**Floor robot for indoor positioning research**

**Who and why**
- University labs and teaching workshops test how well ultra-wideband (UWB) ranging locates a moving body.
- They need a small ground robot that carries two UWB radios and drives in any direction without turning first.
- They repair it themselves with hand tools.

**Motion**
- 0.4 m/s in every direction, even on a nearly empty battery
- 1 m/s² acceleration
- Wheel travel read to 0.5 mm or finer
- 0.8 h per charge; battery changed without tools
- Drives can be cut by hand while the computer keeps running
- Motors stop driving within 0.5 s of a lost command link

**Size and mass**
- Turns on the spot inside a 420 mm circle
- At most 420 mm tall and 3 kg

**Radios**
- Antennas at least 250 mm above the floor and 170 mm apart
- No metal within 30 mm of an antenna, apart from the radio itself

**It must carry**
- Two radio boards, 41 x 67 mm, with four 3.2 mm holes at 33 x 43 mm; antenna at the upper edge, micro-USB at the lower; 5 V, 0.9 W each
- The labs' usual computer: 100 x 80 mm, four M2.5 holes at 86 x 58 mm, 5 V, 10 W
- Four reflective tracking balls with M4 threads, in an uneven pattern

**Loads and surroundings**
- A 20 N knock from the front on either radio
- A hand pressing 50 N on the middle of the top
- Dry indoor rooms with flat, hard floors

**Volume and cost**
- 10 a year
- Build cost at most 900 euros, without computer and radios

**Our shop**
- We make laboratory instruments. We have milling, turning, welding, sheet-metal work and several kinds of 3D printing. Regular suppliers do casting, plastic and rubber moulding, extrusion, circuit boards and finishing.

## Design

**Any direction on three wheels**

I size everything for the permitted 3 kg. The robot must move sideways at once, which rules out two driven wheels and a castor. Four mecanum wheels would do it, but they need a fourth motor and some give in the frame to keep all four on the floor. Three omni wheels at 120° always stand firm and save a drive, which helps the 900 euros. The price is stability. The support triangle's edge lies only about 51 mm from the centre, so a hand on the rim between two wheels could tip the robot with about 18 N. Three turned nylon skids therefore hang under the lower deck, midway between the wheels, 115 mm out and 2 mm clear of the floor. One screw, deep in each skid's bore, holds it in a thread in the deck, so nothing stands up in the way of the battery's plug.

At 1 m/s² the robot needs 3 N. In the worst direction one wheel gives two thirds of that: 2 N x 0.03 m = 0.06 N m with a 60 mm wheel. I allow half as much again for rotors and rolling, so 0.09 N m. A bought 25 mm brushed gearmotor gives 0.2 N m running and 0.6 N m stalled. With 34:1 it turns at 200 rpm on 12 V, so at the pack's 9 V cut-off it makes 150 rpm, or 0.47 m/s. A 47:1 gearbox would pull harder but make only 0.34 m/s there.

The encoder sits on the motor's rear shaft, where the gearing multiplies it: 11 pulses x 4 edges x 34 is about 1,500 counts a turn, or 0.13 mm of travel each.

Each wheel has two rows of five rollers, turned 36° against each other. A roller 19.5 mm long covers about 18.3° each side of its middle after its ends are rounded, just over the 18° that ten rollers need. One row alone would leave half the rim bare. I could buy complete wheels. I make them so that a lab can renew a single roller, and I accept a rubber mould for 300 rollers a year. It is the one tool that works against the cost aim.

A row is three laser-cut aluminium plates, 3, 2 and 3 mm thick. The middle one is as thick as the 2 mm roller pins and has seats for their ends; the covers shut them in. Drive force runs along the roller, so each turned core has an 8 mm collar inside the rubber. Every roller runs on two bronze bushes. A turned spacer parts the rows, and a pin in each of its faces fixes their angle.

The wheel sits straight on the gearmotor's 4 mm shaft. An outer bearing would relieve the shaft but add a housing and an alignment job to each drive. To keep the overhang short, the set screw goes through the hub's flange, and the rows stand 15 and 27.3 mm from the gearbox's face. With 50 N on the middle of the top, each wheel carries (29.4 + 50) / 3 = 26.5 N. On the outer row that acts 23.3 mm from where the shaft's flat starts: 617 N mm over 5.15 mm³ is 120 MPa, which a steel shaft bears.

A bent 2 mm aluminium bracket hangs each motor under the lower deck. The same load bends it by about 700 N mm; over 46 x 2²/6 = 30.7 mm³ that is 23 MPa.

**Antennas high, apart and away from metal**

A radio standing on the top plate would have its antenna only about 204 mm up, so each needs a mast. An aluminium tube would be stiff, but it would bring metal close to the antenna. I print the masts in PETG. At twenty a year no injection mould pays, and a lab can print a spare.

The masts stand 95 mm each side of the centre, which puts the antennas 190 mm apart. Each has a foot, a post and a head. The foot is printed on its side, so its layers run round the corner; the post is printed on its back, so bending runs along them. The head's fork is drawn onto a taper on the post by one screw, which leaves no play to twist in. The radio sits on four pegs under a hook-and-loop strap.

Both heads are the same print, with three arms. Seen from the front, one arm carries a tracking ball on the right-hand mast. On the left-hand mast the same arm points outward and sets the turning circle. The other three balls stand on the plate.

For a knock on the radio's top edge, the post's upper screw hole sees 20 N x 130 mm = 2,600 N mm. Plate and keel together have about 99 mm³, so 26 MPa. The head's screw has only 4.5 mm of lever and pulls about 280 N on its insert.

The top plate is 4 mm clear acrylic, so the computer and wiring stay in sight. A 2 mm aluminium disc under it backs each foot and keeps the prying off the holes.

**Two bays of 40 mm**

Two 3 mm aluminium decks, 240 mm across, share one laser-cut outline with a notch at each wheel. One deck would have to be much wider to hold battery, boards and computer side by side. Bought brass columns, 40 mm long, set both bays. In the upper one the computer's heat sink stands 35 mm high, which leaves 5 mm. In the lower one the pack's top is at 26 mm and rises 7 mm as it is lifted over its tray's lip.

The pack is a three-cell lithium-polymer one of 11.1 V and 2.2 Ah, or 24.4 Wh. At an average of 22 W, 0.8 h takes 17.6 Wh. Peak current is three motors at 1.8 A plus 2.5 A for the computer's rail, about 8 A, behind a 10 A fuse.

Two like driver boards hold two bridges each, so one bridge is spare. A controller counts the encoders, and a bought converter makes 5 V. The main switch and a red drive switch share a panel at the rear rim. The red one cuts only the motors' rail.

Each motor has one six-core lead through a grommet wide enough for the plug at its motor end. The radios' USB leads run down the masts, and their spare length is wound under the feet, which stand on 4 mm risers for that. The computer's supply goes round the upper deck's rim over a rubber guard.

I build the wheels first, then the drives, then the lower deck with its boards, skids and leads. The upper deck and computer follow, then the plate with its masts, and last the battery. The boards' standoffs are screwed from under the deck, so a board slides out sideways. To reach a roller, take the wheel off by its set screw and undo the row.

**Check against the brief**

The model that follows isn't released until the buyer has answered on the knock and the acceleration.

- Speed: met by calculation, 0.47 m/s free-running at 9 V in the worst direction. At 0.4 m/s each motor still has 0.6 x 9/12 x (1 − 0.4/0.47) = 0.07 N m for rolling. That pushes with over a tenth of the weight; rubber on a hard floor takes a few hundredths.
- Acceleration: met from rest, 0.09 N m needed against 0.2. On a nearly empty battery it falls below 1 m/s² above about 0.38 m/s; the buyer must say whether it may.
- Wheel travel: met in one direction, 0.13 mm. Reversing adds the gearbox's lash, of which 1° is already 0.52 mm. It has to be measured before release; if it is too much, a finer encoder, with at least 377 counts a turn, must go on the wheel's side.
- Running time: 0.8 h is an estimate, to be tested.
- Battery change without tools: met, with a strap and a plug. The pack is charged outside the robot.
- Cutting the drives by hand: met. There is no brake and no large stop button; with the rail off, only gearbox drag stops the robot.
- Lost link: the controller is to short the motors after 0.3 s; to be tested.
- Turning circle: met, 374 mm. Height: met, 365 mm.
- Mass: about 2.4 kg estimated, to be weighed.
- Antennas: met, over 300 mm up, 190 mm apart, and 38 mm from the nearest screw.
- Computer, radios and tracking balls: met, all on their given holes and threads. With the Wi-Fi adapter they draw 12.3 W of the converter's 25 W, and the balls' six distances, 123 to 205 mm, all differ. Cooling isn't shown: the heat sink has to be measured at 10 W under the plate, and the upper columns lengthened if it runs too hot.
- 50 N on the middle: the shafts and brackets hold on paper, at 120 and 23 MPa against yields of about 235 for plain steel and 190 for the sheet. The gearboxes' bushes are to be tested, and so is the acrylic, which averages 3.6 MPa across its width, with more under the hand. At the rim over a wheel, all the load falls on one shaft and more than doubles its stress, to about 270 MPa. Plain steel would bend, so the motor's maker must confirm a stronger grade. Between wheels about 18 N at the rim would tip the robot at 2.4 kg if it had no skids. They move the tipping edge out to about 93 mm, 25 mm inside the rim. Their gap lets the robot lean 1.8° first, which carries the hand up to 5 mm further out and the weight up to 3 mm nearer that edge. So 50 N at the rim turns with 50 x 30 = 1,500 N mm against 23.5 x 90 = 2,115 N mm, and the robot stands. A trial is to show whether 2 mm is the right gap.
- 20 N knock: missed if it lasts and the robot is free on the floor; a short knock, or one with the base held, is to be tested. The post holds on paper, at 26 MPa against about 50 for PETG; the head's insert and the acrylic (an estimated 13 MPa for a low hit, half as much again at the top edge) need proof. This assumes a held base: free on the floor, a steady push at radio height can tip the robot at 2.4 kg, with about 8 N from the front or 23.5 x 115 / 300 = 9 N from behind. The skids help only with the second, which would be 23.5 x 51 / 300 = 4 N without them. Even at 3 kg, a steady 20 N needs a base that reaches 20 x 300 / 29.4 = 204 mm behind the centre, almost the edge of the turning circle, and the model has no such base. So I ask the buyer: must the robot stay upright, or may it fall over if mast and radio stay whole?
- Hand-tool repair: met, as most pieces are screwed, strapped or plugged. The rollers' bushes are pressed, so a roller is changed whole. A newly printed mast foot or post also needs a soldering iron, to melt in its threaded inserts.
- Surroundings: met for dry rooms only; nothing is sealed.
- Cost: not costed. Three drives, unsupported wheels, flat-cut plates and printed masts serve it; the roller mould does not. Parts, work and the mould's share must be priced against the 900 euros before release.

design.py (build123d, millimetres) builds the pieces and their assembly, and ends with product, the parts list, where each made piece names the folder of its shop programs. Its other words: bodies: what moves as one, the first standing still; joins: how the copies of a body hold; joints: a tree, each at 0 in the pose drawn; couples: gears, screws, belts and cables; rolls: how it runs on the floor; cables: drawn only; order: each copy with the way it comes from, and how far; show: about six seconds of the product at work; along: threaded on before the wire is fixed; yearly: how many are made in a year; spec: the ratings, loads, sizes and flows of such a product; drives: what moves each axis. Part 1 of 3:

FILE: design.py
"""Holonomic research robot: three omni wheels under a round three-deck body, and two masts with UWB radios."""

import math

from build123d import *


UP = (Align.CENTER, Align.CENTER, Align.MIN)
DOWN = (Align.CENTER, Align.CENTER, Align.MAX)
SIDES = (-1, 1)

# Screws
M25, M3, M4 = 2.5, 3, 4
M25_CLEAR, M3_CLEAR, M3_LOOSE, M3_BOARD = 2.7, 3.4, 3.6, 3.2
INSERT_D, INSERT_L = 4, 5.7  # heat-set inserts
WASHER_T = 0.5
LEAD_IN = 0.3

# Body
DECK_R, DECK_T = 120, 3
PLATE_R, PLATE_T = 118, 4
NOTCH_AT, NOTCH_W, NOTCH_CORNER = 92, 62, 4
COLUMN_L, COMPUTER_RISE, BOARD_RISE, BOARD_GAP = 40, 8, 6, 12
# Male-female standoffs: thread, across flats, length, stud, tapped depth
COLUMN, COMPUTER_STANDOFF = (M3, 5, COLUMN_L, 8, 10), (M25, 4.5, COMPUTER_RISE, 4, 6)
BOARD_STANDOFF, STACK_STANDOFF = (M3, 5, BOARD_RISE, 6, 4), (M3, 5, BOARD_GAP, 6, 7)
COLUMNS = [(s * x, y) for x, y in ((64.5, -84.5), (45, 96.5)) for s in SIDES]
LOWER_Z = 52
LOWER_TOP = LOWER_Z + DECK_T
UPPER_Z = LOWER_TOP + COLUMN_L
UPPER_TOP = UPPER_Z + DECK_T
PLATE_Z = UPPER_TOP + COLUMN_L
PLATE_TOP = PLATE_Z + PLATE_T
DECK_SPARES = [(-108, 12), (-102, 36), *[(s * 24, -110) for s in SIDES]]
PLATE_SPARES = [(s * x, y) for x, y in ((43, -97), (43, -58), (44, 66), (63, 82)) for s in SIDES]
PLATE_PORTS, PLATE_PORT_D = [(s * 31, 94) for s in SIDES], 7
GROMMET_HOLE, GROMMET_BORE, GROMMET_D, GROMMET_BEAD, GROMMET_LIP = 18, 14, 22, 20, 1.5  # wide enough for the leads' plugs
UPPER_GROMMET = (-17, -35)
SKID_AT, SKID_D, SKID_GAP, SKID_WEB = 115, 12, 2, 7  # the web lies between the screw's head and the deck
SKID_L = LOWER_Z - SKID_GAP

# Drives. Along an axle, 0 is the gearbox's face and + points outward.
BEARINGS = (210, 330, 90)
WHEEL_R = 30
FACE_AT = 87
GEARBOX_D, GEARBOX_L, GEARBOX_FRONT, GEARBOX_WALL = 25, 21, 6, 1.5
BOSS_D, BOSS_L, FACE_PITCH, FACE_TAP = 7, 2.5, 17, 5  # face of a 25 mm gearmotor
SHAFT_D, SHAFT_L, SHAFT_FLAT, FLAT_L = 4, 12, 1.5, 8
RUN, SHAFT_FIT = 0.04, 0.02  # play of a shaft in its bush, and in the hub
MODULE, PINION_TEETH, GEAR_TEETH, GEAR_W, GEAR_STEP, GEAR_PIN = 0.3, 12, 29, 2, 2.6, 2  # four like stages, 34:1
LAY_AT = MODULE * (PINION_TEETH + GEAR_TEETH) / 2
STAGES = [-GEARBOX_FRONT - GEAR_STEP * k for k in (1, 2, 3, 4)]
CAN_D, CAN_L, CAN_END, ARMATURE_D, ARMATURE_L, AIR_GAP, SPINDLE_D = 24.4, 31, 2, 17, 14, 0.3, 2
MOTOR_END = -GEARBOX_L - CAN_L
ENCODER_T, MAGNET_D, MAGNET_T, MAGNET_GAP = 1.2, 11, 3, 1.5
ENCODER_MOUTH, LEAD_SIDE = 14, (1, -1, 1)
LEAD_RISES, GROMMET_SHIFT = 27, -2.5  # the lead goes up beside the motor, outboard of its grommet's middle
BRACKET_T, BRACKET_BEND, BRACKET_W, BRACKET_L, BRACKET_DROP = 2, 2, 46, 26, 12
BRACKET_RISE = LOWER_Z - WHEEL_R
BRACKET_CORNERS = (3, 8)  # flange, web
BRACKET_PILOT = BOSS_D + 0.25
BRACKET_BOLTS = [(s * 18, z) for z in (-9, -21) for s in SIDES]

# Omni wheel: two rows of five rollers, 25.3 wide
ROLLERS, ROLLER_D, TYRE_L = 5, 13, 19.5
ROLLER_AT = WHEEL_R - ROLLER_D / 2
ROLLER_PITCH = 360 / ROLLERS
CORE_D, CORE_L, COLLAR_D, COLLAR_L = 6, 20, 8, 6  # the collar takes the drive force, which runs along the roller
BUSH_D, BUSH_L, BUSH_FLANGE, BUSH_LIP, BUSH_GRIP = 4, 4, 5, 0.5, 0.02
PIN_D, PIN_L = 2, 26
STAR_R, STAR_BORE, COVER_T, PIN_PLATE_T = 29, 12, 3, PIN_D  # the plates' thicknesses
POCKET_W, POCKET_GAP, POCKET_CORNER = CORE_L + 2 * BUSH_LIP + 0.6, 0.7, 1.5
SEAT_W, SEAT_L = PIN_D + 0.1, PIN_L + 0.4
TIP_AT, BOLT_CIRCLE, BOLTS = 23, 21, 4
ROW_T, SPACER_T = 2 * COVER_T + PIN_PLATE_T, 4.3
SPACER_D, CLOCK_AT, CLOCK_L, CLOCK_HOLE = 34, 14.5, 8, PIN_D + 0.3  # a pin on each face of the spacer sets the rows half a pitch apart
HUB_AT, HUB_D, HUB_FLANGE, HUB_BOSS_D, HUB_L = 11, 28, 6.6, 10, 7.5
SPIGOT_D, SPIGOT_L, HUB_CHAMFER = STAR_BORE - 0.04, 20, 0.5
HUB_BORE_L = SHAFT_L - 0.2 - HUB_AT + HUB_L  # the shaft's chamfer stops on the end of the reamed length
HUB_PILOT_D, HUB_PILOT_L = 3.8, 11
SET_AT, SET_ANGLE, SET_TAP, SET_L = -3.75, 45, 13.6, 10  # set screw in the flange, on the shaft's flat
WHEEL_FACE = HUB_AT + 2 * ROW_T + SPACER_T
WHEEL_PHASE = -45

# Masts. A mast's 0 is the middle of its foot's underside.
RADIO_OFFSET, MAST_Y = 95, -8
RISER_D, RISER_T, BACKING_T = 40, 4, 2
FOOT_W, FOOT_L, FOOT_H, FOOT_T, FOOT_BLEND = 40, 48, 47, 6, 3
FOOT_BACK = FOOT_L / 2
MAST_FRONT = FOOT_BACK - FOOT_T
FOOT_GRID, FOOT_MIDDLE, UPSTAND_MIDDLE = 10, -3, 27
FOOT_BOLTS = [(s * FOOT_GRID, FOOT_MIDDLE + s * FOOT_GRID) for s in SIDES]
UPSTAND_BOLTS = [(s * FOOT_GRID, UPSTAND_MIDDLE + s * FOOT_GRID) for s in SIDES]
COUNTERBORE_D, COUNTERBORE_L = 6.5, 3.5
POST_W, POST_T = 12, 10
PAD_W, PAD_FROM, KEEL = 30, 11, 4  # the post's plate behind the foot, and its keel in the upstand
EAR_T, EAR_L, EAR_Z, EAR_H = 2.5, 10, 55, 9
ARM, ARM_Z, CORNER_X = 9, 108, 30
ARM_LEFT, ARM_FRONT, ARM_UP = 121, 82, 111
STILE_X, STILE_W, STILE_TOP, LUG_H = -20, 7, 158, 7
PRINT_PLAY = 0.2
FORK_W, FORK_BRIDGE, TAPER_W, TAPER_H, TAPER_DRAW = 26, 4.6, 8, 6, 0.4  # the screw draws the head's fork onto the post's taper, which leaves it no play
POST_TOP = ARM_Z - FORK_BRIDGE - TAPER_DRAW
PEG_D, PEG_PAD, PEG_RISE = 2.6, 5.5, 2.4
STRAP_Z, STRAP_W, STRAP_T = 120, 13, 2

# UWB radio; 0 is the middle of the board's lower edge, on its back
PCB_T = 1.6
RADIO_W, RADIO_H, RADIO_Z = 41, 67, 100
RADIO_HOLES = [(s * 16.5, y) for y in (11.5, 54.5) for s in SIDES]
RADIO_BACK = MAST_FRONT - PEG_RISE
UWB_W, UWB_H, UWB_T = 13, 23, 0.8  # DWM1000 module
CHIP_W, CHIP_T, CHIP_Y = 7, 1.4, 27.5
RADIO_LAMPS = [(-17, 37 + 4 * k) for k in range(4)]
MICRO_X, MICRO_SHELL, MICRO_WALL = -13.5, (6.9, 1.8), 0.4  # USB micro-B
MICRO_Z = PCB_T + MICRO_WALL + MICRO_SHELL[1] / 2
MICRO_GRIP, USB_RELIEF, USB_LEAD = (10.5, 6.5, 15), 8, 2.5

# Motion-capture markers: base, balls, places
MARKER_BASE_D, MARKER_BASE_T, MARKER_STUD = 17, 4, 5
SMALL_BALL, LARGE_BALL, BALL_FLAT = 16, 19, 0.5
SMALL_MARKERS, LARGE_MARKER, ARM_MARKER = [(82, 58), (80, -65)], (-83, -63), 9
TAPE_D, TAPE_T = 22, 1

# Computer, a Jetson Nano kit; 0 is the middle of the carrier's underside, ports toward -y
COMPUTER_AT, COMPUTER_TURN = (49, 21), -68
CARRIER_W, CARRIER_L = 100, 80
CARRIER_HOLES = [(x, y) for x in (-46, 40) for y in (-22, 36)]  # 86 x 58, M2.5
PORT_FRONT = -CARRIER_L / 2 - 1
JACK_X, DISPLAY_X, USB_XS, ETHERNET_X = -43.5, -28, (-6.5, 10.5), 29
JACK_Z, BARREL_D, BARREL_L, BARREL_GRIP, BARREL_RELIEF = 6.5, 5.5, 9, (9, 18), 8  # DC plug 5.5 x 2.1
USB_SHELL, USB_DEPTH, USB_LEVELS, USB_GRIP = (12, 4.5), 9, (3.7, 12), (15, 7.5, 18)  # USB type A
ADAPTER_GRIP = (15, 7, 6)
SINK_X, SINK_Y, SINK_W, SINK_L, SINK_Z, SINK_BASE, SINK_H, FINS, FIN_T = -8.5, 19.5, 59, 39, 9, 3, 18, 10, 1.4
HEADER_X, HEADER_Y, HEADER_PITCH, HEADER_ROWS, HEADER_T, HEADER_PIN = 46.5, 4, 2.54, 20, 2.5, 0.64
HEADER_PLUG_H, KEY_ROW, KEY_X = 14, 16, -HEADER_PITCH / 2  # the serial plug, on pins 5 to 10, is blind at pin 7, which is drawn out of the header

# Boards between the decks: middle and size. Their standoffs are screwed on from under the deck, so each slides out sideways.
BOARD_EDGE, BOARD_CORNER = 3.5, 2
BOARD_Z = LOWER_TOP + BOARD_RISE
DRIVER_AT, DRIVER_SIZE = (-12, -79), (58, 50)
DRIVER_ZS = (BOARD_Z, BOARD_Z + PCB_T + BOARD_GAP)
CONTROLLER_AT, CONTROLLER_SIZE = (-67, 29), (56, 74)
CONVERTER_AT, CONVERTER_SIZE = (45, -82), (22, 44)
CONVERTER_HOLES = [(-7.5, -18.5), (7.5, 8)]
CONVERTER_CANS, CAP_D, CAP_H = [(2, -16.5), (-3, 9)], 8, 10

# JST sockets: width, thickness, depth; and how far the plug stands out
XH6, XH2, VH4, VH2 = (17.4, 6, 7, 2.5), (7.4, 6, 7, 2.5), (15.8, 8.5, 9, 6), (7.9, 8.5, 9, 6)
PH10, PH6, PH3 = (21.9, 4.6, 6, 2), (13.9, 4.6, 6, 2), (7.9, 4.6, 6, 2)
SOCKET_WALL, SOCKET_FLOOR = 0.7, 1.5
PLUG_GRIP = 0.03  # interference of every plug in its socket
VH_PITCH, VH_HOLE, VH_TOP_ROW, VH_SIDE_ROW = 3.96, 1.7, 0.55, 14.9  # the pins' row lies so far behind the mouth's middle
# Side-entry sockets of a driver: the mouth's middle, and the way it faces
DRIVER_MOTORS = [((-DRIVER_SIZE[0] / 2, -8), 180), ((DRIVER_SIZE[0] / 2, -2), 0)]
DRIVER_LOGIC, DRIVER_POWER = ((-8, DRIVER_SIZE[1] / 2), 90), ((12, DRIVER_SIZE[1] / 2), 90)
# Top-entry sockets of the controller: middle and turn. Only the two drivers' are alike
CONTROLLER_INLET, CONTROLLER_CONVERTER = ((18, 23), 0), ((7, 8), 0)
CONTROLLER_POWER = [((21, 0), 0), ((21, -11), 0)]
CONTROLLER_LOGIC = [((-4, -32), 0), ((-4, -24), 0)]
CONTROLLER_SERIAL = ((6, -12), 90)

# Supply
BATTERY_AT, BATTERY_SIZE, BATTERY_EDGE, CUSHION_T = (45, 12), (110, 34, 24), 3, 2
BATTERY_CAP = 5  # the protection board, under the sleeve at the outer end
TRAY_PLAY, TRAY_WALL, TRAY_SIDE, TRAY_LIP, TRAY_BACK = 0.5, 3, 6, 7, 26
TRAY_BOLTS, TRAY_EAR, TRAY_EAR_T = [(s * 63, 0) for s in SIDES], 9, 3
BELT_X, BELT_W, BELT_T, BELT_SLOT = 33, 20, 1.5, (22, 3)  # by the rim, where a hand opens it
FUSE_AT, FUSE_BODY, FUSE_CAP, FUSE_TAB, FUSE_TAB_T, FUSE_BOLT = (33, 54), (22, 12, 9), (19, 12, 8), 9, 2, -11
PANEL_AT, PANEL_BEARING, PANEL_W, PANEL_TOP, PANEL_L, PANEL_CORNER = 110, 49, 42, 15, 15, 3
PANEL_BOLTS = [(s * 13, -9) for s in SIDES]
SWITCH_PITCH, SWITCH_BODY, SWITCH_DEPTH = 19, (19, 12.7), 11  # KCD1 rocker
TAB, TAB_L, TAB_PITCH, RECEPTACLE = (0.8, 4.8), 6, 7, (3.5, 7, 14)  # 4.8 mm flat terminals
# XT plugs: width, thickness, length of each half, nose, cut corners
XT30, XT60, XT_WALL, XT_GRIP = (10.2, 5.2, 10, 5, 1.2), (15.6, 8.2, 16, 7.5, 2.4), 0.6, (4, 0.4)
XT30_AT, XT30_TURN = (-43.5, -84), -80
XT60_AT, XT60_TURN, XT60_POLES = (72, 50), 180, 7.2
CORE_PITCH = 2.6  # of the computer's two supply cores
TIE_W, TIE_T, TIE_HEAD, TIE_SET, LEAD_BUNDLE = 2.5, 1, (4, 4, 3), 1.15, (2 * CORE_PITCH, CORE_PITCH)
LOWER_TIES, UPPER_TIES = [((0, -18), 0), ((-100, -11.5), 0)], [((-78, 6), 0), ((-50.2, -46), 100)]  # place and heading
GUARD_BEARING, GUARD_ARC, GUARD_LEG, GUARD_T = 185, 8, 5, 1


def polar(radius, angle):
    return radius * math.cos(math.radians(angle)), radius * math.sin(math.radians(angle))


def flat(place, points):
    """Points of a placed piece, seen from above."""
    return [tuple((place * Pos(*point)).position)[:2] for point in points]


def corner_holes(size):
    return [(sx * (size[0] / 2 - BOARD_EDGE), sy * (size[1] / 2 - BOARD_EDGE)) for sx in SIDES for sy in SIDES]


def tie_holes(ties, width):
    return [hole for tie in ties for hole in flat(tie, [(0, s * (width / 2 + TIE_SET)) for s in SIDES])]


# Frames of the sub-assemblies
AXLES = [Location(Plane((*polar(FACE_AT, b), WHEEL_R), x_dir=polar(1, b + 90), z_dir=(*polar(1, b), 0))) for b in BEARINGS]
MOTORS = [axle * Rot(Z=90 - 90 * side) for axle, side in zip(AXLES, LEAD_SIDE)]
WHEELS = [axle * Rot(Z=WHEEL_PHASE) for axle in AXLES]
ROWS = [row for wheel in WHEELS for row in (wheel * Pos(Z=HUB_AT + ROW_T / 2) * Rot(X=180) * Rot(Z=180), wheel * Pos(Z=WHEEL_FACE - ROW_T / 2))]
ROLLER_PLACES = [row * Rot(Z=ROLLER_PITCH * (k + 0.5)) * Pos(X=ROLLER_AT) * Rot(X=-90) for row in ROWS for k in range(ROLLERS)]
MASTS = [Pos(s * RADIO_OFFSET, MAST_Y, PLATE_TOP + RISER_T) for s in SIDES]
RADIOS = [mast * Pos(0, RADIO_BACK, RADIO_Z) * Rot(X=90) for mast in MASTS]
COMPUTER = Pos(*COMPUTER_AT, UPPER_TOP + COMPUTER_RISE) * Rot(Z=COMPUTER_TURN)
DRIVERS = [Pos(*DRIVER_AT, z) for z in DRIVER_ZS]
CONTROLLER = Pos(*CONTROLLER_AT, BOARD_Z)
CONVERTER = Pos(*CONVERTER_AT, BOARD_Z)
BATTERY = Pos(*BATTERY_AT, LOWER_TOP)
FUSE = Pos(*FUSE_AT, LOWER_TOP)
PANEL = Location(Plane((*polar(PANEL_AT, PANEL_BEARING), LOWER_TOP + BRACKET_RISE), x_dir=polar(1, PANEL_BEARING - 90), z_dir=(*polar(1, PANEL_BEARING), 0)))
SUPPLY_JOINT, PACK_JOINT = (Pos(*at, level + kind[1] / 2) * Rot(Z=turn + 90) * Rot(X=90) for kind, at, turn, level in ((XT30, XT30_AT, XT30_TURN, UPPER_TOP), (XT60, XT60_AT, XT60_TURN, LOWER_TOP)))
LEAD_TIES = [Pos(*at, z) * Rot(Z=heading) for z, ties in ((LOWER_Z, LOWER_TIES), (UPPER_Z, UPPER_TIES)) for at, heading in ties]
PLUG_TIE = Pos(*XT60_AT, LOWER_Z) * Rot(Z=XT60_TURN) * Pos(X=XT60[2] - XT_GRIP[0])

# Hole patterns
ENCODER_Z = MOTOR_END - ENCODER_T - PH6[1] / 2
BRACKET_HOLES = [hole for axle in AXLES for hole in flat(axle, [(x, 0, z) for x, z in BRACKET_BOLTS])]
LOWER_GROMMETS = [flat(motor, [(LEAD_RISES, 0, ENCODER_Z + GROMMET_SHIFT)])[0] for motor in MOTORS]
STACK_HOLES = flat(DRIVERS[0], corner_holes(DRIVER_SIZE))
BOARD_HOLES = flat(CONTROLLER, corner_holes(CONTROLLER_SIZE)) + flat(CONVERTER, CONVERTER_HOLES)
COMPUTER_TAPS = flat(COMPUTER, CARRIER_HOLES)
MAST_HOLES = [hole for mast in MASTS for hole in flat(mast, FOOT_BOLTS)]
BELT_SLOTS = flat(BATTERY, [(BELT_X, s * (BATTERY_SIZE[1] + BELT_SLOT[1]) / 2) for s in SIDES])
TRAY_HOLES, PANEL_HOLES, FUSE_HOLES = flat(BATTERY, TRAY_BOLTS), flat(PANEL, [(x, 0, z) for x, z in PANEL_BOLTS]), flat(FUSE, [(0, FUSE_BOLT)])
LOWER_TIE_HOLES = tie_holes(LEAD_TIES[:len(LOWER_TIES)], LEAD_BUNDLE[0]) + tie_holes([PLUG_TIE], XT60[0])
UPPER_TIE_HOLES = tie_holes(LEAD_TIES[len(LOWER_TIES):], LEAD_BUNDLE[0])
RISER_HOLES = [(x, y - FOOT_MIDDLE) for x, y in FOOT_BOLTS]
TIP_HOLES = [polar(TIP_AT, k * ROLLER_PITCH) for k in range(ROLLERS)]
HUB_HOLES = [polar(BOLT_CIRCLE / 2, k * 360 / BOLTS) for k in range(BOLTS)]
CLOCK_HOLES = [(s * CLOCK_AT, 0) for s in SIDES]  # inner row, outer row
SKID_TAPS = [polar(SKID_AT, b + 180) for b in BEARINGS]  # midway between the wheels


# ---------------------------------------------------------------- Body


def deck_outline():
    """The disc of both black decks, with a notch over each wheel."""
    with BuildSketch() as outline:
        Circle(DECK_R)
        with PolarLocations(NOTCH_AT, len(BEARINGS), BEARINGS[-1]):
            Rectangle(DECK_R, NOTCH_W, align=(Align.MIN, Align.CENTER), mode=Mode.SUBTRACT)
        fillet([v for v in outline.vertices() if abs(v.Y) > 1e-6], NOTCH_CORNER)
        with Locations(COLUMNS):
            Circle(M3_CLEAR / 2, mode=Mode.SUBTRACT)
    return outline.sketch


def make_lower_deck():
    with BuildPart() as deck:
        extrude(deck_outline(), DECK_T)
        with Locations(BRACKET_HOLES + STACK_HOLES + BOARD_HOLES + TRAY_HOLES + PANEL_HOLES + FUSE_HOLES + LOWER_TIE_HOLES + DECK_SPARES):
            Hole(M3_CLEAR / 2)
        with Locations(SKID_TAPS):
            Hole(M3 / 2)
        with Locations(LOWER_GROMMETS):
            Hole(GROMMET_HOLE / 2)
        with BuildSketch(), Locations(BELT_SLOTS):
            RectangleRounded(*BELT_SLOT, 1)
        extrude(amount=DECK_T, mode=Mode.SUBTRACT)
    return deck.part


def make_upper_deck():
    with BuildPart() as deck:
        extrude(deck_outline(), DECK_T)
        with Locations(UPPER_GROMMET):
            Hole(GROMMET_HOLE / 2)
        with Locations(COMPUTER_TAPS):
            Hole(M25 / 2)
        with Locations(UPPER_TIE_HOLES):
            Hole(M3_CLEAR / 2)
    return deck.part


def make_top_plate():
    with BuildPart() as plate:
        Cylinder(PLATE_R, PLATE_T, align=UP)
        with Locations(COLUMNS + MAST_HOLES + PLATE_SPARES):
            Hole(M3_LOOSE / 2)  # acrylic grows more than the decks
        with Locations(PLATE_PORTS):
            Hole(PLATE_PORT_D / 2)
    return plate.part


def make_standoff(d, across, length, stud, tap):
    with BuildPart() as standoff:
        with BuildSketch():
            RegularPolygon(across / 2, 6, major_radius=False)
        extrude(amount=length)
        Cylinder(d / 2, stud, align=DOWN)
        with Locations((0, 0, length)):
            Cylinder(d / 2, tap, align=DOWN, mode=Mode.SUBTRACT)
    return standoff.part


def make_grommet():
    """The push-in kind: a head above the panel, a tapered bead under it."""
    with BuildPart() as grommet:
        Cylinder(GROMMET_HOLE / 2, DECK_T, align=UP)
        with Locations((0, 0, DECK_T)):
            Cylinder(GROMMET_D / 2, GROMMET_LIP, align=UP)
        Cone(GROMMET_HOLE / 2 - 0.5, GROMMET_BEAD / 2, GROMMET_LIP, align=DOWN)
        Hole(GROMMET_BORE / 2)
        fillet(grommet.edges().filter_by(GeomType.CIRCLE).group_by(Axis.Z)[-1], 1)
    return grommet.part


def make_skid():
    """Hangs under the lower deck and catches the robot when it leans; 0 is the deck's underside."""
    with BuildPart() as skid:
        Cylinder(SKID_D / 2, SKID_L, align=DOWN)
        fillet(skid.edges().filter_by(GeomType.CIRCLE).group_by(Axis.Z)[0], 2)
        Hole(M3_CLEAR / 2)
        with Locations((0, 0, -SKID_WEB)):
            Cylinder(COUNTERBORE_D / 2, SKID_L - SKID_WEB, align=DOWN, mode=Mode.SUBTRACT)
    return skid.part


# ---------------------------------------------------------------- Drive


def bent_angle(width, drop, length, corners, bolts):
    """A web across z, and a flange with bolt holes that lies against the lower deck, under or on it. corners: flange, web."""
    inside = BRACKET_RISE - BRACKET_T
    with BuildPart() as angle:
        with BuildSketch(Plane.YZ) as section:
            Polygon((-drop, 0), (inside, 0), (inside, -length), (BRACKET_RISE, -length), (BRACKET_RISE, BRACKET_T), (-drop, BRACKET_T), align=None)
            fillet(section.vertices().sort_by_distance((inside, 0))[0], BRACKET_BEND)
            fillet(section.vertices().sort_by_distance((BRACKET_RISE, BRACKET_T))[0], BRACKET_BEND + BRACKET_T)
        extrude(amount=width / 2, both=True)
        fillet(angle.edges().filter_by(Axis.Y).group_by(Axis.Z)[0], corners[0])
        fillet(angle.edges().filter_by(Axis.Z).group_by(Axis.Y)[0], corners[1])
        with Locations([Pos(x, BRACKET_RISE, z) * Rot(X=90) for x, z in bolts]):
            Hole(M3_CLEAR / 2)
    return angle.part


BRACKET_ANGLE = (BRACKET_W, BRACKET_DROP, BRACKET_L, BRACKET_CORNERS, BRACKET_BOLTS)
PANEL_ANGLE = (PANEL_W, PANEL_TOP, PANEL_L, (PANEL_CORNER, PANEL_CORNER), PANEL_BOLTS)


def gearbox_holes():
    with BuildSketch() as holes:
        Circle(BRACKET_PILOT / 2)
        with GridLocations(FACE_PITCH, 0, 2, 1):
            Circle(M3_CLEAR / 2)
    return holes.sketch


def make_bracket():
    """The web carries the gearbox, the flange lies under the lower deck."""
    with BuildPart() as bracket:
        add(bent_angle(*BRACKET_ANGLE))
        extrude(gearbox_holes(), BRACKET_T, mode=Mode.SUBTRACT)
    return bracket.part


def make_gearbox():
    with BuildPart() as case:
        Cylinder(GEARBOX_D / 2, GEARBOX_L, align=DOWN)
        chamfer(case.edges().filter_by(GeomType.CIRCLE), 0.5)
        Cylinder(BOSS_D / 2, BOSS_L, align=UP)
        with Locations((0, 0, -GEARBOX_FRONT)):
            Cylinder(GEARBOX_D / 2 - GEARBOX_WALL, GEARBOX_L - GEARBOX_FRONT - GEARBOX_WALL, align=DOWN, mode=Mode.SUBTRACT)
        with Locations((0, LAY_AT)):
            Cylinder(GEAR_PIN / 2, GEARBOX_L, align=DOWN)
        Hole((SHAFT_D + RUN) / 2)
        with GridLocations(FACE_PITCH, 0, 2, 1):
            Cylinder(M3 / 2, FACE_TAP, align=DOWN, mode=Mode.SUBTRACT)
    return case.part


def pitch_radius(teeth):
    return MODULE * teeth / 2 - RUN


def make_output_shaft():
    with BuildPart() as shaft:
        with Locations((0, 0, SHAFT_L)):
            Cylinder((SHAFT_D - SHAFT_FIT) / 2, SHAFT_L - STAGES[0], align=DOWN)
        chamfer(shaft.edges().sort_by(Axis.Z)[-1], LEAD_IN)
        with Locations((0, 0, STAGES[0])):
            Cylinder(pitch_radius(GEAR_TEETH), GEAR_STEP - 0.1, align=UP)
            Cylinder(GEAR_PIN / 2, STAGES[0] - STAGES[2], align=DOWN)
        with Locations((0, 0, BOSS_L + 0.1)):
            Cylinder(SHAFT_D / 2 + 0.8, 0.5, align=UP)  # retaining ring
        with Locations((SHAFT_FLAT, 0, SHAFT_L)):
            Box(SHAFT_D, SHAFT_D, FLAT_L, align=(Align.MIN, Align.CENTER, Align.MAX), mode=Mode.SUBTRACT)
    return shaft.part


def make_cluster_gear():
    with BuildPart() as gear:
        Cylinder(pitch_radius(GEAR_TEETH), GEAR_W, align=UP)
        Cylinder(pitch_radius(PINION_TEETH), 2 * GEAR_STEP - 0.1, align=UP)
        Hole((GEAR_PIN + RUN) / 2)
    return gear.part


def make_motor_can():
    """Steel can with its magnets and two bushes."""
    with BuildPart() as can:
        with Locations((0, 0, MOTOR_END)):
            Cylinder(CAN_D / 2, CAN_L, align=UP)
        chamfer(can.edges().filter_by(GeomType.CIRCLE), 0.5)
        with Locations((0, 0, MOTOR_END + CAN_END)):
            Cylinder(ARMATURE_D / 2 + AIR_GAP, CAN_L - 2 * CAN_END, align=UP, mode=Mode.SUBTRACT)
        Hole((SPINDLE_D + RUN) / 2, -MOTOR_END)
    return can.part


def make_rotor():
    tail = MOTOR_END - ENCODER_T - MAGNET_GAP - MAGNET_T
    with BuildPart() as rotor:
        with Locations((0, 0, tail)):
            Cylinder(SPINDLE_D / 2, STAGES[3] - tail, align=UP)
        with Locations((0, 0, STAGES[3])):
            Cylinder(pitch_radius(PINION_TEETH), GEAR_W, align=UP)
        with Locations((0, 0, MOTOR_END + CAN_END + 0.1)):
            Cylinder(3, CAN_L - 2 * CAN_END - 0.2, align=UP)  # commutator and thrust collars
        with Locations((0, 0, MOTOR_END + CAN_L / 2 + CAN_END)):
            Cylinder(ARMATURE_D / 2, ARMATURE_L)
    return rotor.part


def make_encoder_magnet():
    with BuildPart() as magnet:
        Cylinder(MAGNET_D / 2, MAGNET_T, align=DOWN)
        Hole((SPINDLE_D - BUSH_GRIP) / 2)
    return magnet.part


def make_encoder_board():
    """On the motor's terminals: two Hall sensors in quadrature, the 100 nF suppressor and a JST PH socket."""
    width, thick, depth, _ = PH6
    with BuildPart() as board:
        Cylinder(CAN_D / 2, ENCODER_T, align=DOWN)
        Hole(SPINDLE_D)
        with Locations((0, 0, -ENCODER_T)):
            with PolarLocations(MAGNET_D / 2 + 1.5, 2, 135, 180):
                Box(1.5, 4, MAGNET_GAP + MAGNET_T, align=DOWN)
            with Locations((0, 9.5)):
                Box(2, 1.25, 1, align=DOWN)
            with Locations((ENCODER_MOUTH, 0, -thick / 2)):
                Box(depth, width, thick, align=(Align.MAX, Align.CENTER, Align.CENTER))
                Box(depth - SOCKET_FLOOR, width - 2 * SOCKET_WALL, thick - 2 * SOCKET_WALL, align=(Align.MAX, Align.CENTER, Align.CENTER), mode=Mode.SUBTRACT)
    return board.part


# ---------------------------------------------------------------- Omni wheel


def make_star(thickness, tip_hole, pin_seats=False, clocked=True):
    """One of a row's three five-armed plates. The pockets follow the rollers' barrels."""
    with BuildSketch() as pocket:
        with Locations((2 * ROLLER_AT, 0)):
            Circle(WHEEL_R + POCKET_GAP)
        Rectangle(2 * WHEEL_R, POCKET_W, align=(Align.MIN, Align.CENTER), mode=Mode.INTERSECT)
        Rectangle(2 * ROLLER_AT, POCKET_W, align=(Align.MIN, Align.CENTER), mode=Mode.INTERSECT)
        fillet([v for v in pocket.vertices() if v.X < ROLLER_AT and abs(v.Y) > 1], POCKET_CORNER)
        if pin_seats:
            with Locations((ROLLER_AT, 0)):
                Rectangle(SEAT_W, SEAT_L)
    with BuildPart() as star:
        with BuildSketch():
            Circle(STAR_R)
            with PolarLocations(0, ROLLERS, ROLLER_PITCH / 2):
                add(pocket.sketch, mode=Mode.SUBTRACT)
        extrude(amount=thickness)
        Hole(STAR_BORE / 2)
        with Locations(HUB_HOLES):
            Hole(M3_CLEAR / 2)
        with Locations(TIP_HOLES):
            Hole(tip_hole / 2)
        if clocked:
            with Locations((CLOCK_AT, 0)):
                Hole(CLOCK_HOLE / 2)
    return star.part


def make_face_plate():
    return make_star(COVER_T, M25_CLEAR, clocked=False)


def make_pin_plate():
    return make_star(PIN_PLATE_T, M25_CLEAR, pin_seats=True)


def make_back_plate():
    return make_star(COVER_T, M25)


def make_row_spacer():
    with BuildPart() as spacer:
        Cylinder(SPACER_D / 2, SPACER_T, align=UP)
        Hole(STAR_BORE / 2)
        chamfer(spacer.edges().filter_by(GeomType.CIRCLE), LEAD_IN)
        with Locations(HUB_HOLES):
            Hole(M3_CLEAR / 2)
        with Locations(CLOCK_HOLES):
            Hole((PIN_D - BUSH_GRIP) / 2)
    return spacer.part


def make_hub():
    """0 is the face on which the rows seat."""
    with BuildPart() as hub:
        with BuildSketch(Plane.XZ) as section:
            Polygon((0, -HUB_L), (HUB_BOSS_D / 2, -HUB_L), (HUB_BOSS_D / 2, -HUB_FLANGE), (HUB_D / 2, -HUB_FLANGE), (HUB_D / 2, 0), (SPIGOT_D / 2, 0), (SPIGOT_D / 2, SPIGOT_L), (0, SPIGOT_L), align=None)
            chamfer([v for v in section.vertices() if v.X > 0 and (v.X > HUB_D / 2 - 1 or not -HUB_L + 0.1 < v.Y < SPIGOT_L - 1)], HUB_CHAMFER)
        revolve(axis=Axis.Z)
        with Locations(Pos(Z=-HUB_L) * Rot(X=180)):
            CounterSinkHole(SHAFT_D / 2, SHAFT_D / 2 + LEAD_IN, HUB_BORE_L, 90)  # 4 H7, the gearmotor's shaft
            Cylinder(HUB_PILOT_D / 2, HUB_PILOT_L, align=DOWN, mode=Mode.SUBTRACT)
        with Locations(HUB_HOLES):
            Hole(M3 / 2)
        with Locations(Rot(Z=SET_ANGLE) * Pos(HUB_D / 2, 0, SET_AT) * Rot(Y=90)):
            Cylinder(M4 / 2, SET_TAP, align=DOWN, mode=Mode.SUBTRACT)
    return hub.part


def tyre_end_radius():
    return math.sqrt(WHEEL_R**2 - (TYRE_L / 2) ** 2) - ROLLER_AT


def make_tyre():
    """A barrel whose crown is the wheel's circle."""
    end = tyre_end_radius()
    with BuildPart() as tyre:
        with BuildSketch(Plane.XZ) as section:
            with BuildLine():
                Polyline((end, -TYRE_L / 2), (CORE_D / 2, -TYRE_L / 2), (CORE_D / 2, TYRE_L / 2), (end, TYRE_L / 2))
                ThreePointArc((end, TYRE_L / 2), (ROLLER_D / 2, 0), (end, -TYRE_L / 2))
            make_face()
            fillet(section.vertices().group_by(Axis.X)[-1], 0.5)
        revolve(axis=Axis.Z)
        Cylinder(COLLAR_D / 2, COLLAR_L, mode=Mode.SUBTRACT)
    return tyre.part


def make_roller_core():
    with BuildPart() as core:
        Cylinder(CORE_D / 2, CORE_L)
        Cylinder(COLLAR_D / 2, COLLAR_L)
        Hole(BUSH_D / 2)
        chamfer(core.edges().filter_by(GeomType.CIRCLE).group_by(SortBy.RADIUS)[0], LEAD_IN)
    return core.part


def make_bush():
    with BuildPart() as bush:
        Cylinder((BUSH_D + BUSH_GRIP) / 2, BUSH_L - BUSH_LIP, align=DOWN)
        Cylinder(BUSH_FLANGE / 2, BUSH_LIP, align=UP)
        Hole((PIN_D + RUN) / 2)
    return bush.part


def make_pin(length):
    with BuildPart() as pin:
        Cylinder(PIN_D / 2, length, align=UP)
        chamfer(pin.edges().filter_by(GeomType.CIRCLE), 0.2)
    return pin.part


# ---------------------------------------------------------------- Mast


def make_riser():
    """Lifts the foot, so that the radio's spare lead can be wound under it."""
    with BuildPart() as riser:
        Cylinder(RISER_D / 2, RISER_T, align=UP)
        with Locations(RISER_HOLES):
            Hole(M3_CLEAR / 2)
    return riser.part


def make_backing():
    """Lies under the clear plate, opposite the riser, and keeps the mast's prying off the holes in the acrylic."""
    with BuildPart() as backing:
        Cylinder(RISER_D / 2, BACKING_T, align=UP)
        with Locations(RISER_HOLES):
            Hole(M3_CLEAR / 2)
    return backing.part


def keel_section(play=0):
    """Flanks at 45 degrees, which print without support."""
    root, tip = POST_W / 2 + 2 * play, POST_W / 2 - KEEL + play
    with BuildSketch() as keel:
        Polygon((-root, FOOT_BACK), (-tip, FOOT_BACK - KEEL - play), (tip, FOOT_BACK - KEEL - play), (root, FOOT_BACK), align=None)
    return Pos(Z=PAD_FROM - 2 * play) * keel.sketch


def make_foot():
    with BuildPart() as foot:
        with BuildSketch(Plane.YZ) as section:
            Polygon((-FOOT_BACK, 0), (FOOT_BACK, 0), (FOOT_BACK, FOOT_H), (MAST_FRONT, FOOT_H), (MAST_FRONT, FOOT_T), (-FOOT_BACK, FOOT_T), align=None)
            fillet(section.vertices().sort_by_distance((MAST_FRONT, FOOT_T))[0], FOOT_BLEND)
        extrude(amount=FOOT_W / 2, both=True)
        extrude(keel_section(PRINT_PLAY), FOOT_H, mode=Mode.SUBTRACT)
        with Locations([(x, y, FOOT_T) for x, y in FOOT_BOLTS]):
            CounterBoreHole(M3_CLEAR / 2, COUNTERBORE_D / 2, COUNTERBORE_L, FOOT_T)
        with Locations([Pos(x, FOOT_BACK, z) * Rot(X=90) for x, z in UPSTAND_BOLTS]):
            Hole(INSERT_D / 2)
    return foot.part


def make_post():
    """Stands on the foot's upstand; its plate is screwed on from behind, and a keel carries the bending past the shoulder."""
    back = MAST_FRONT + POST_T
    with BuildPart() as post:
        with BuildSketch(Plane.XZ.offset(-back)):
            side = [(POST_W / 2, FOOT_H), (POST_W / 2, POST_TOP - TAPER_H), (TAPER_W / 2, POST_TOP)]
            Polygon(*side, *[(-x, z) for x, z in side[::-1]], align=None)
        extrude(amount=POST_T)
        with BuildSketch(Plane.XZ.offset(-back)) as plate:
            with Locations((0, PAD_FROM)):
                Rectangle(PAD_W, FOOT_H - PAD_FROM, align=(Align.CENTER, Align.MIN))
            fillet(plate.vertices(), 4)
            with Locations(UPSTAND_BOLTS):
                Circle(M3_CLEAR / 2, mode=Mode.SUBTRACT)
        extrude(amount=back - FOOT_BACK)
        extrude(keel_section(), FOOT_H - PAD_FROM)
        with Locations([(s * (POST_W - EAR_T) / 2, MAST_FRONT, EAR_Z) for s in SIDES]):
            Box(EAR_T, EAR_L, EAR_H, align=(Align.CENTER, Align.MAX, Align.MIN))
        with Locations((0, MAST_FRONT + ARM / 2, POST_TOP)):
            Cylinder(INSERT_D / 2, INSERT_L + 2.3, align=DOWN, mode=Mode.SUBTRACT)
    return post.part


def make_head():
    """Three arms square to each other, and the stile, lug and pegs that carry the radio."""
    corner = (Align.MAX, Align.MIN, Align.MIN)
    pegs = [(x, RADIO_Z + y) for x, y in RADIO_HOLES]
    with BuildPart() as head:
        with Locations((CORNER_X, MAST_FRONT, ARM_Z)):
            Box(ARM_LEFT, ARM, ARM, align=corner)
            Box(ARM, ARM, ARM_UP, align=corner)
            Box(ARM, ARM_FRONT - ARM, ARM, align=(Align.MAX, Align.MAX, Align.MIN))
        with Locations((STILE_X + STILE_W, MAST_FRONT, ARM_Z)):
            Box(STILE_W, ARM, STILE_TOP - ARM_Z, align=corner)
        with Locations((CORNER_X - ARM, MAST_FRONT, STILE_TOP - LUG_H)):
            Box(STILE_W + 1, ARM, LUG_H, align=corner)
        with BuildSketch(Plane.XZ.offset(-MAST_FRONT)), Locations(pegs):
            Circle(PEG_PAD / 2)
        extrude(amount=PEG_RISE)
        with BuildSketch(Plane.XZ.offset(-RADIO_BACK)), Locations(pegs):
            Circle(PEG_D / 2)
        extrude(amount=PCB_T)
        with BuildSketch(Plane.XZ.offset(-MAST_FRONT - ARM)):
            cheek = [(TAPER_W / 2, POST_TOP + TAPER_DRAW), (TAPER_W / 2, POST_TOP), (POST_W / 2, POST_TOP - TAPER_H), (FORK_W / 2 - 3, POST_TOP - TAPER_H), (FORK_W / 2, POST_TOP), (FORK_W / 2, ARM_Z)]
            Polygon(*cheek, *[(-x, z) for x, z in cheek[::-1]], align=None)
        extrude(amount=ARM)
        with Locations((0, MAST_FRONT + ARM / 2, POST_TOP)):
            Cylinder(M3_CLEAR / 2, ARM_Z + ARM - POST_TOP, align=UP, mode=Mode.SUBTRACT)
    return head.part


def make_radio_strap():
    """Hook-and-loop tape, drawn tight round stile, radio and upright arm."""
    face, back = RADIO_BACK - PCB_T, MAST_FRONT + ARM
    with BuildSketch() as bundle:
        Polygon((-RADIO_W / 2, RADIO_BACK), (-RADIO_W / 2, face), (-CHIP_W / 2, face - CHIP_T), (CHIP_W / 2, face - CHIP_T), (RADIO_W / 2, face), (CORNER_X, MAST_FRONT), (CORNER_X, back), (STILE_X, back), align=None)
    with BuildPart() as strap:
        with BuildSketch():
            offset(bundle.sketch, STRAP_T)
            add(bundle.sketch, mode=Mode.SUBTRACT)
        extrude(amount=STRAP_W)
    return strap.part


def make_radio_board():
    with BuildPart() as board:
        with BuildSketch():
            Rectangle(RADIO_W, RADIO_H, align=(Align.CENTER, Align.MIN))
            with Locations(RADIO_HOLES):
                Circle(M3_BOARD / 2, mode=Mode.SUBTRACT)
        extrude(amount=PCB_T)
        with Locations((0, 0, PCB_T)):
            with Locations((0, RADIO_H - UWB_H / 2)):
                Box(UWB_W, UWB_H, UWB_T, align=UP)
            with Locations((0, CHIP_Y)):
                Box(CHIP_W, CHIP_W, CHIP_T, align=UP)
            with Locations((-1, 6)):
                Box(9, 14, 11, align=UP)  # barrel jack
            with Locations((-10, 38), (-9, 17), (9, 16), (9, 39)):
                Box(3, 3, 1, align=UP)  # barometer and regulators
        with Locations(Pos(-1, -1, PCB_T + 6.5) * Rot(X=90)):
            Cylinder(3.2, 9, align=DOWN, mode=Mode.SUBTRACT)
    return board.part


def make_block(width, length, height, edge=0.3):
    """A small boxed component."""
    with BuildPart() as block:
        Box(width, length, height, align=UP)
        chamfer(block.edges().group_by(Axis.Z)[-1], edge)
    return block.part


def make_radio_button():
    with BuildPart() as button:
        Box(6, 6, 3.5, align=UP)
        Cylinder(1.75, 5, align=UP)
    return button.part


def make_radio_terminal():
    with BuildPart() as terminal:
        Box(8, 7, 8.5, align=UP)
        with Locations((0, 0, 8.5)), GridLocations(3.5, 0, 2, 1):
            Cylinder(1.3, 1.5, align=DOWN, mode=Mode.SUBTRACT)
    return terminal.part


def make_radio_socket():
    """USB micro-B; 0 is the mouth, which faces +z."""
    with BuildPart() as socket:
        Box(MICRO_SHELL[0] + 2 * MICRO_WALL, MICRO_SHELL[1] + 2 * MICRO_WALL, 5.5, align=DOWN)
        Box(*MICRO_SHELL, 4.5, align=DOWN, mode=Mode.SUBTRACT)
    return socket.part


def make_usb_plug(shell, depth, grip, lead=True):
    """0 is the socket's mouth; the lead leaves toward +z."""
    with BuildPart() as plug:
        with Locations((0, 0, 1)):
            Box(shell[0] + PLUG_GRIP, shell[1] + PLUG_GRIP, depth + 1, align=DOWN)
        with BuildSketch(Plane.XY.offset(1)):
            RectangleRounded(grip[0], grip[1], 2)
        extrude(amount=grip[2])
        if lead:
            with BuildSketch(Plane.XY.offset(1 + grip[2])):
                RectangleRounded(grip[0], grip[1], 2)
            with BuildSketch(Plane.XY.offset(1 + grip[2] + USB_RELIEF)):
                RectangleRounded(USB_LEAD + 1, USB_LEAD + 1, USB_LEAD / 2)
            loft()
    return plug.part


def make_marker(diameter):
    with BuildPart() as ball:
        with Locations((0, 0, diameter / 2 - BALL_FLAT)):
            Sphere(diameter / 2)
        split(bisect_by=Plane.XY)
        Cylinder(M4 / 2, MARKER_STUD + 2, align=UP, mode=Mode.SUBTRACT)
    return ball.part


def make_marker_base():
    with BuildPart() as base:
        Cylinder(MARKER_BASE_D / 2, MARKER_BASE_T, align=UP)
        chamfer(base.edges().sort_by(Axis.Z)[-1], 1)
        Cylinder(M4 / 2, MARKER_BASE_T + MARKER_STUD, align=UP)
    return base.part


def make_marker_pad():
    with BuildPart() as pad:
        Cylinder(TAPE_D / 2, TAPE_T, align=UP)
    return pad.part


# ---------------------------------------------------------------- Computer


def header_y(row):
    return HEADER_Y + (row - (HEADER_ROWS - 1) / 2) * HEADER_PITCH


def make_carrier():
    """The carrier board with its barrel jack, 40-pin header, and the module with its heat sink."""
    with BuildPart() as carrier:
        with BuildSketch():
            RectangleRounded(CARRIER_W, CARRIER_L, 3)
            with Locations(CARRIER_HOLES):
                Circle(M25_CLEAR / 2, mode=Mode.SUBTRACT)
        extrude(amount=PCB_T)
        with Locations((0, 0, PCB_T)):
            with Locations((JACK_X, PORT_FRONT + 7)):
                Box(9, 14, 11, align=UP)
            with Locations((SINK_X, -4)):
                Box(68, 7, SINK_Z - PCB_T, align=UP)
            with Locations((HEADER_X, HEADER_Y)):
                Box(2 * HEADER_PITCH, HEADER_ROWS * HEADER_PITCH, HEADER_T, align=UP)
                with GridLocations(HEADER_PITCH, HEADER_PITCH, 2, HEADER_ROWS):
                    Box(HEADER_PIN, HEADER_PIN, HEADER_T + 6, align=UP)
            with Locations((HEADER_X + KEY_X, header_y(KEY_ROW), HEADER_T)):
                Box(HEADER_PITCH, HEADER_PITCH, HEADER_PLUG_H, align=UP, mode=Mode.SUBTRACT)
        with Locations((SINK_X, SINK_Y - 2.5, SINK_Z)):
            Box(66, 45, 2, align=DOWN)
        with Locations((SINK_X, SINK_Y, SINK_Z)):
            Box(SINK_W, SINK_L, SINK_BASE, align=UP)
            with GridLocations(0, (SINK_L - FIN_T) / (FINS - 1), 1, FINS):
                Box(SINK_W, FIN_T, SINK_H, align=UP)
        with Locations(Pos(JACK_X, PORT_FRONT, PCB_T + JACK_Z) * Rot(X=90)):
            Cylinder(BARREL_D / 2, BARREL_L, align=DOWN, mode=Mode.SUBTRACT)
    return carrier.part


def make_port(size, mouths):
    """A shielded socket; 0 is the foot of its front. mouths: width, height, level."""
    with BuildPart() as port:
        Box(*size, align=(Align.CENTER, Align.MIN, Align.MIN))
        for width, height, level in mouths:
            with Locations((0, 0, level)):
                Box(width, USB_DEPTH, height, align=(Align.CENTER, Align.MIN, Align.CENTER), mode=Mode.SUBTRACT)
    return port.part


def make_header_plug():
    """A 2 x 3 crimp housing, 2.54 pitch, with a keying peg in one hole."""
    with BuildPart() as plug:
        Box(2 * HEADER_PITCH, 3 * HEADER_PITCH, HEADER_PLUG_H, align=UP)
        with Locations([(s * KEY_X, row * HEADER_PITCH) for s in SIDES for row in (-1, 0, 1) if (s, row) != (1, 0)]):
            Box(HEADER_PIN - PLUG_GRIP, HEADER_PIN - PLUG_GRIP, 7, align=UP, mode=Mode.SUBTRACT)
    return plug.part


def make_barrel_plug():
    """0 is the jack's mouth; the lead leaves toward +z."""
    with BuildPart() as plug:
        Cylinder((BARREL_D + PLUG_GRIP) / 2, BARREL_L, align=DOWN)
        Cylinder(BARREL_GRIP[0] / 2, BARREL_GRIP[1], align=UP)
        with Locations((0, 0, BARREL_GRIP[1])):
            Cone(3.5, 2.3, BARREL_RELIEF, align=UP)
    return plug.part


# ---------------------------------------------------------------- Boards and supply


def make_board(size, power_rows):
    """The bare board, with the holes of its screws and of its power sockets' pins. power_rows: place, poles."""
    with BuildPart() as board:
        with BuildSketch():
            RectangleRounded(*size, BOARD_CORNER)
            with Locations(corner_holes(size)):
                Circle(M3_BOARD / 2, mode=Mode.SUBTRACT)
            for row, poles in power_rows:
                with Locations(row), GridLocations(VH_PITCH, 0, poles, 1):
                    Circle(VH_HOLE / 2, mode=Mode.SUBTRACT)
        extrude(amount=PCB_T)
    return board.part


def make_driver_board():
    mouth, facing = DRIVER_POWER
    return make_board(DRIVER_SIZE, [(Pos(*mouth) * Rot(Z=facing + 90) * Pos(Y=VH_SIDE_ROW), 2)])


def make_controller_board():
    return make_board(CONTROLLER_SIZE, [(Pos(*middle) * Rot(Z=turn) * Pos(Y=VH_TOP_ROW), poles) for (middle, turn), poles in zip((CONTROLLER_INLET, *CONTROLLER_POWER), (4, 2, 2))])


def make_converter():
    with BuildPart() as converter:
        with BuildSketch():
            RectangleRounded(*CONVERTER_SIZE, 1)
            with Locations(CONVERTER_HOLES):
                Circle(M3_BOARD / 2, mode=Mode.SUBTRACT)
        extrude(amount=PCB_T)
        with Locations((3, -4, PCB_T)):
            Box(12, 12, 7, align=UP)  # choke
        with Locations((0, CONVERTER_SIZE[1] / 2 - 3.5, PCB_T)):
            Box(16, 7, 8.5, align=UP)  # potting round the soldered leads, in and out
    return converter.part


def make_capacitor():
    with BuildPart() as can:
        Cylinder(CAP_D / 2, CAP_H, align=UP)
        fillet(can.edges().sort_by(Axis.Z)[-1], 0.6)
    return can.part


def make_socket(kind):
    """A keyed JST housing; 0 is the mouth, which faces +z."""
    width, thick, depth, _ = kind
    with BuildPart() as socket:
        Box(width, thick, depth, align=DOWN)
        Box(width - 2 * SOCKET_WALL, thick - 2 * SOCKET_WALL, depth - SOCKET_FLOOR, align=DOWN, mode=Mode.SUBTRACT)
        with Locations((0, thick / 2)):
            Box(width / 3, 2 * SOCKET_WALL, depth / 2, align=DOWN, mode=Mode.SUBTRACT)
    return socket.part


def make_plug(kind, key=True):
    width, thick, depth, proud = kind
    with BuildPart() as plug:
        Box(width - 2 * SOCKET_WALL + PLUG_GRIP, thick - 2 * SOCKET_WALL + PLUG_GRIP, depth - SOCKET_FLOOR, align=DOWN)
        Box(width - SOCKET_WALL, thick - SOCKET_WALL, proud, align=UP)
        if key:
            with Locations((0, thick / 2 - SOCKET_WALL)):
                Box(width / 3 - 0.2, SOCKET_WALL, depth / 2 - 0.2, align=DOWN)
    return plug.part


def xt_section(kind, inset=0):
    with BuildSketch() as section:
        Rectangle(kind[0] - 2 * inset, kind[1] - 2 * inset)
        chamfer(section.vertices().group_by(Axis.X)[-1], kind[4] - inset / 2)
    return section.sketch


def make_xt_plug(kind, live):
    """One half of a polarised pair. The live half has the nose with the sleeves, toward +z; each has a sunk grip."""
    width, thick, length, nose, _ = kind
    back = -1 if live else 1
    with BuildPart() as plug:
        extrude(xt_section(kind), back * length)
        if live:
            extrude(xt_section(kind, XT_WALL - PLUG_GRIP / 2), nose)
        else:
            extrude(xt_section(kind, XT_WALL), nose, mode=Mode.SUBTRACT)
        with Locations((0, thick / 2, back * (length - XT_GRIP[0]))):
            Box(width, 2 * XT_GRIP[1], XT_GRIP[0] - 1, mode=Mode.SUBTRACT)
    return plug.part


def make_battery():
    """Three pouch cells, and at +x the cap over their protection board."""
    with BuildPart() as battery:
        Box(*BATTERY_SIZE, align=UP)
        fillet(battery.edges().filter_by(Axis.X), BATTERY_EDGE)
        with BuildSketch(Plane.YZ.offset(BATTERY_SIZE[0] / 2 - BATTERY_CAP)), Locations((0, BATTERY_SIZE[2] / 2)):
            Rectangle(*BATTERY_SIZE[1:])
            RectangleRounded(BATTERY_SIZE[1] - 2, BATTERY_SIZE[2] - 2, BATTERY_EDGE, mode=Mode.SUBTRACT)
        extrude(amount=BATTERY_CAP, mode=Mode.SUBTRACT)
    return battery.part

def make_battery_tray():
    """A fence round the pack: a tall stop at the inner end, and at the rim a lip over which the pack is lifted out."""
    length, width = (size + 2 * TRAY_PLAY for size in BATTERY_SIZE[:2])
    with BuildPart() as tray:
        with BuildSketch():
            SlotCenterToCenter(TRAY_BOLTS[1][0] - TRAY_BOLTS[0][0], TRAY_EAR)
        extrude(amount=TRAY_EAR_T)
        with BuildSketch():
            RectangleRounded(length + 2 * TRAY_WALL, width + 2 * TRAY_SIDE, TRAY_WALL)
        extrude(amount=TRAY_LIP)
        with BuildSketch(Plane.YZ.offset(-length / 2)) as stop:
            Rectangle(width, TRAY_BACK, align=(Align.CENTER, Align.MIN))
            fillet(stop.vertices().group_by(Axis.Y)[-1], BATTERY_EDGE)
        extrude(amount=-TRAY_WALL)
        with BuildSketch():
            Rectangle(length, width)
            with Locations((BELT_X, 0)):
                Rectangle(BELT_SLOT[0], BATTERY_SIZE[1] + 2 * BELT_SLOT[1])
        extrude(amount=TRAY_LIP, mode=Mode.SUBTRACT)
        with Locations(TRAY_BOLTS):
            Hole(M3_CLEAR / 2)
    return tray.part


def make_battery_pad():
    with BuildPart() as pad:
        with BuildSketch():
            RectangleRounded(BATTERY_SIZE[0] - 2 * BATTERY_CAP, BATTERY_SIZE[1] - 4, 3)
        extrude(amount=CUSHION_T)
    return pad.part


def make_battery_strap():
    """A loop over the pack and under the deck; 0 is the deck's underside."""
    with BuildSketch() as bundle:
        Rectangle(BATTERY_SIZE[1], DECK_T + CUSHION_T + BATTERY_SIZE[2], align=(Align.CENTER, Align.MIN))
        fillet(bundle.vertices().group_by(Axis.Y)[-1], BATTERY_EDGE)
    with BuildPart() as strap:
        with BuildSketch(Plane.YZ):
            offset(bundle.sketch, BELT_T)
            add(bundle.sketch, mode=Mode.SUBTRACT)
        extrude(amount=BELT_W / 2, both=True)
    return strap.part


def make_fuse_holder():
    """An in-line holder on its side: leads along x, the cap toward the rim, a tab behind."""
    with BuildPart() as holder:
        Box(*FUSE_BODY, align=UP)
        with Locations((0, (FUSE_BODY[1] + FUSE_CAP[1]) / 2, FUSE_BODY[2] / 2)):
            Box(*FUSE_CAP)
        fillet(holder.edges().filter_by(Axis.Y), 2)
        with BuildSketch():
            SlotCenterPoint((0, FUSE_BOLT / 2), (0, FUSE_BOLT), FUSE_TAB)
        extrude(amount=FUSE_TAB_T)
        with Locations((0, FUSE_BOLT)):
            Hole(M3_CLEAR / 2)
    return holder.part


def switch_holes():
    with BuildSketch() as holes, GridLocations(SWITCH_PITCH, 0, 2, 1):
        Rectangle(SWITCH_BODY[1] + 0.2, SWITCH_BODY[0] + 0.2)  # cut-out of a KCD1 rocker switch
    return holes.sketch


def make_switch_panel():
    """Stands on the lower deck at the rear rim, with both rockers facing outward."""
    with BuildPart() as panel:
        add(bent_angle(*PANEL_ANGLE))
        extrude(switch_holes(), BRACKET_T, mode=Mode.SUBTRACT)
    return panel.part


def make_switch():
    with BuildPart() as switch:
        Box(21, 15, 2, align=UP)
        Box(*SWITCH_BODY, SWITCH_DEPTH, align=DOWN)
        with GridLocations(TAB_PITCH, 0, 2, 1):
            Box(*TAB, SWITCH_DEPTH + TAB_L, align=DOWN)
        with BuildSketch(Plane.XZ):
            Polygon((-8.3, 2), (8.3, 2), (8.3, 3), (-8.3, 5), align=None)  # rocker
            Polygon((-10.1, -BRACKET_T), (-9.5, -BRACKET_T - 3), (9.5, -BRACKET_T - 3), (10.1, -BRACKET_T), align=None)  # catches
        extrude(amount=5, both=True)
    return switch.part


def make_receptacle():
    """Insulated, crimped on its lead, which leaves toward +z."""
    with BuildPart() as receptacle:
        Box(*RECEPTACLE, align=UP)
        fillet(receptacle.edges().filter_by(Axis.Z), 1)
        Box(TAB[0] - PLUG_GRIP, TAB[1], TAB_L, align=UP, mode=Mode.SUBTRACT)
    return receptacle.part


def make_tie(width, height):
    """A cable tie through two holes of a deck, over a bundle that runs along x; 0 is the deck's underside."""
    with BuildSketch() as bundle:
        Rectangle(width, DECK_T + height, align=(Align.CENTER, Align.MIN))
    with BuildPart() as tie:
        with BuildSketch(Plane.YZ):
            offset(bundle.sketch, TIE_T)
            add(bundle.sketch, mode=Mode.SUBTRACT)
        extrude(amount=TIE_W / 2, both=True)
        Box(*TIE_HEAD, align=DOWN)
    return tie.part


def make_edge_guard():
    """A short length of U-section on the upper deck's rim, where the computer's supply goes round it."""
    with BuildPart() as guard:
        with BuildSketch(Plane.XZ) as section:
            with Locations((DECK_R - GUARD_LEG, DECK_T / 2)):
                Rectangle(GUARD_LEG + GUARD_T, DECK_T + 2 * GUARD_T, align=(Align.MIN, Align.CENTER))
                fillet(section.vertices().group_by(Axis.X)[-1], GUARD_T)
                Rectangle(GUARD_LEG, DECK_T, align=(Align.MIN, Align.CENTER), mode=Mode.SUBTRACT)
        revolve(axis=Axis.Z, revolution_arc=GUARD_ARC)
    return guard.part


# ---------------------------------------------------------------- Standard parts


def make_screw(d, length, head, height, dome, recess):
    """recess: across the flats of a hexagon socket, or None for a cross."""
    with BuildPart() as screw:
        Cylinder(head / 2, height, align=UP)
        fillet(screw.edges().sort_by(Axis.Z)[-1], dome)
        Cylinder(d / 2, length, align=DOWN)
        chamfer(screw.edges().sort_by(Axis.Z)[0], LEAD_IN)
        with BuildSketch(Plane.XY.offset(height)):
            if recess:
                RegularPolygon(recess / 2, 6, major_radius=False)
            else:
                Rectangle(d, d / 4)
                Rectangle(d / 4, d)
        extrude(amount=-0.6 * height, mode=Mode.SUBTRACT)
    return screw.part


def make_set_screw():
    with BuildPart() as screw:
        Cylinder(M4 / 2, SET_L, align=DOWN)
        chamfer(screw.edges().sort_by(Axis.Z)[0], 0.5)
        with BuildSketch():
            RegularPolygon(1, 6, major_radius=False)
        extrude(amount=-2, mode=Mode.SUBTRACT)
    return screw.part


def make_lock_nut():
    with BuildPart() as nut:
        with BuildSketch():
            RegularPolygon(2.75, 6, major_radius=False)
        extrude(amount=2.4)
        Cylinder(2.6, 4, align=UP)
        Hole(M3 / 2)
    return nut.part


def make_ring(outside, bore, height, align=UP):
    with BuildPart() as ring:
        Cylinder(outside / 2, height, align=align)
        Hole(bore / 2)
    return ring.part


# ---------------------------------------------------------------- Where the small parts sit

FLIP = Rot(X=180)
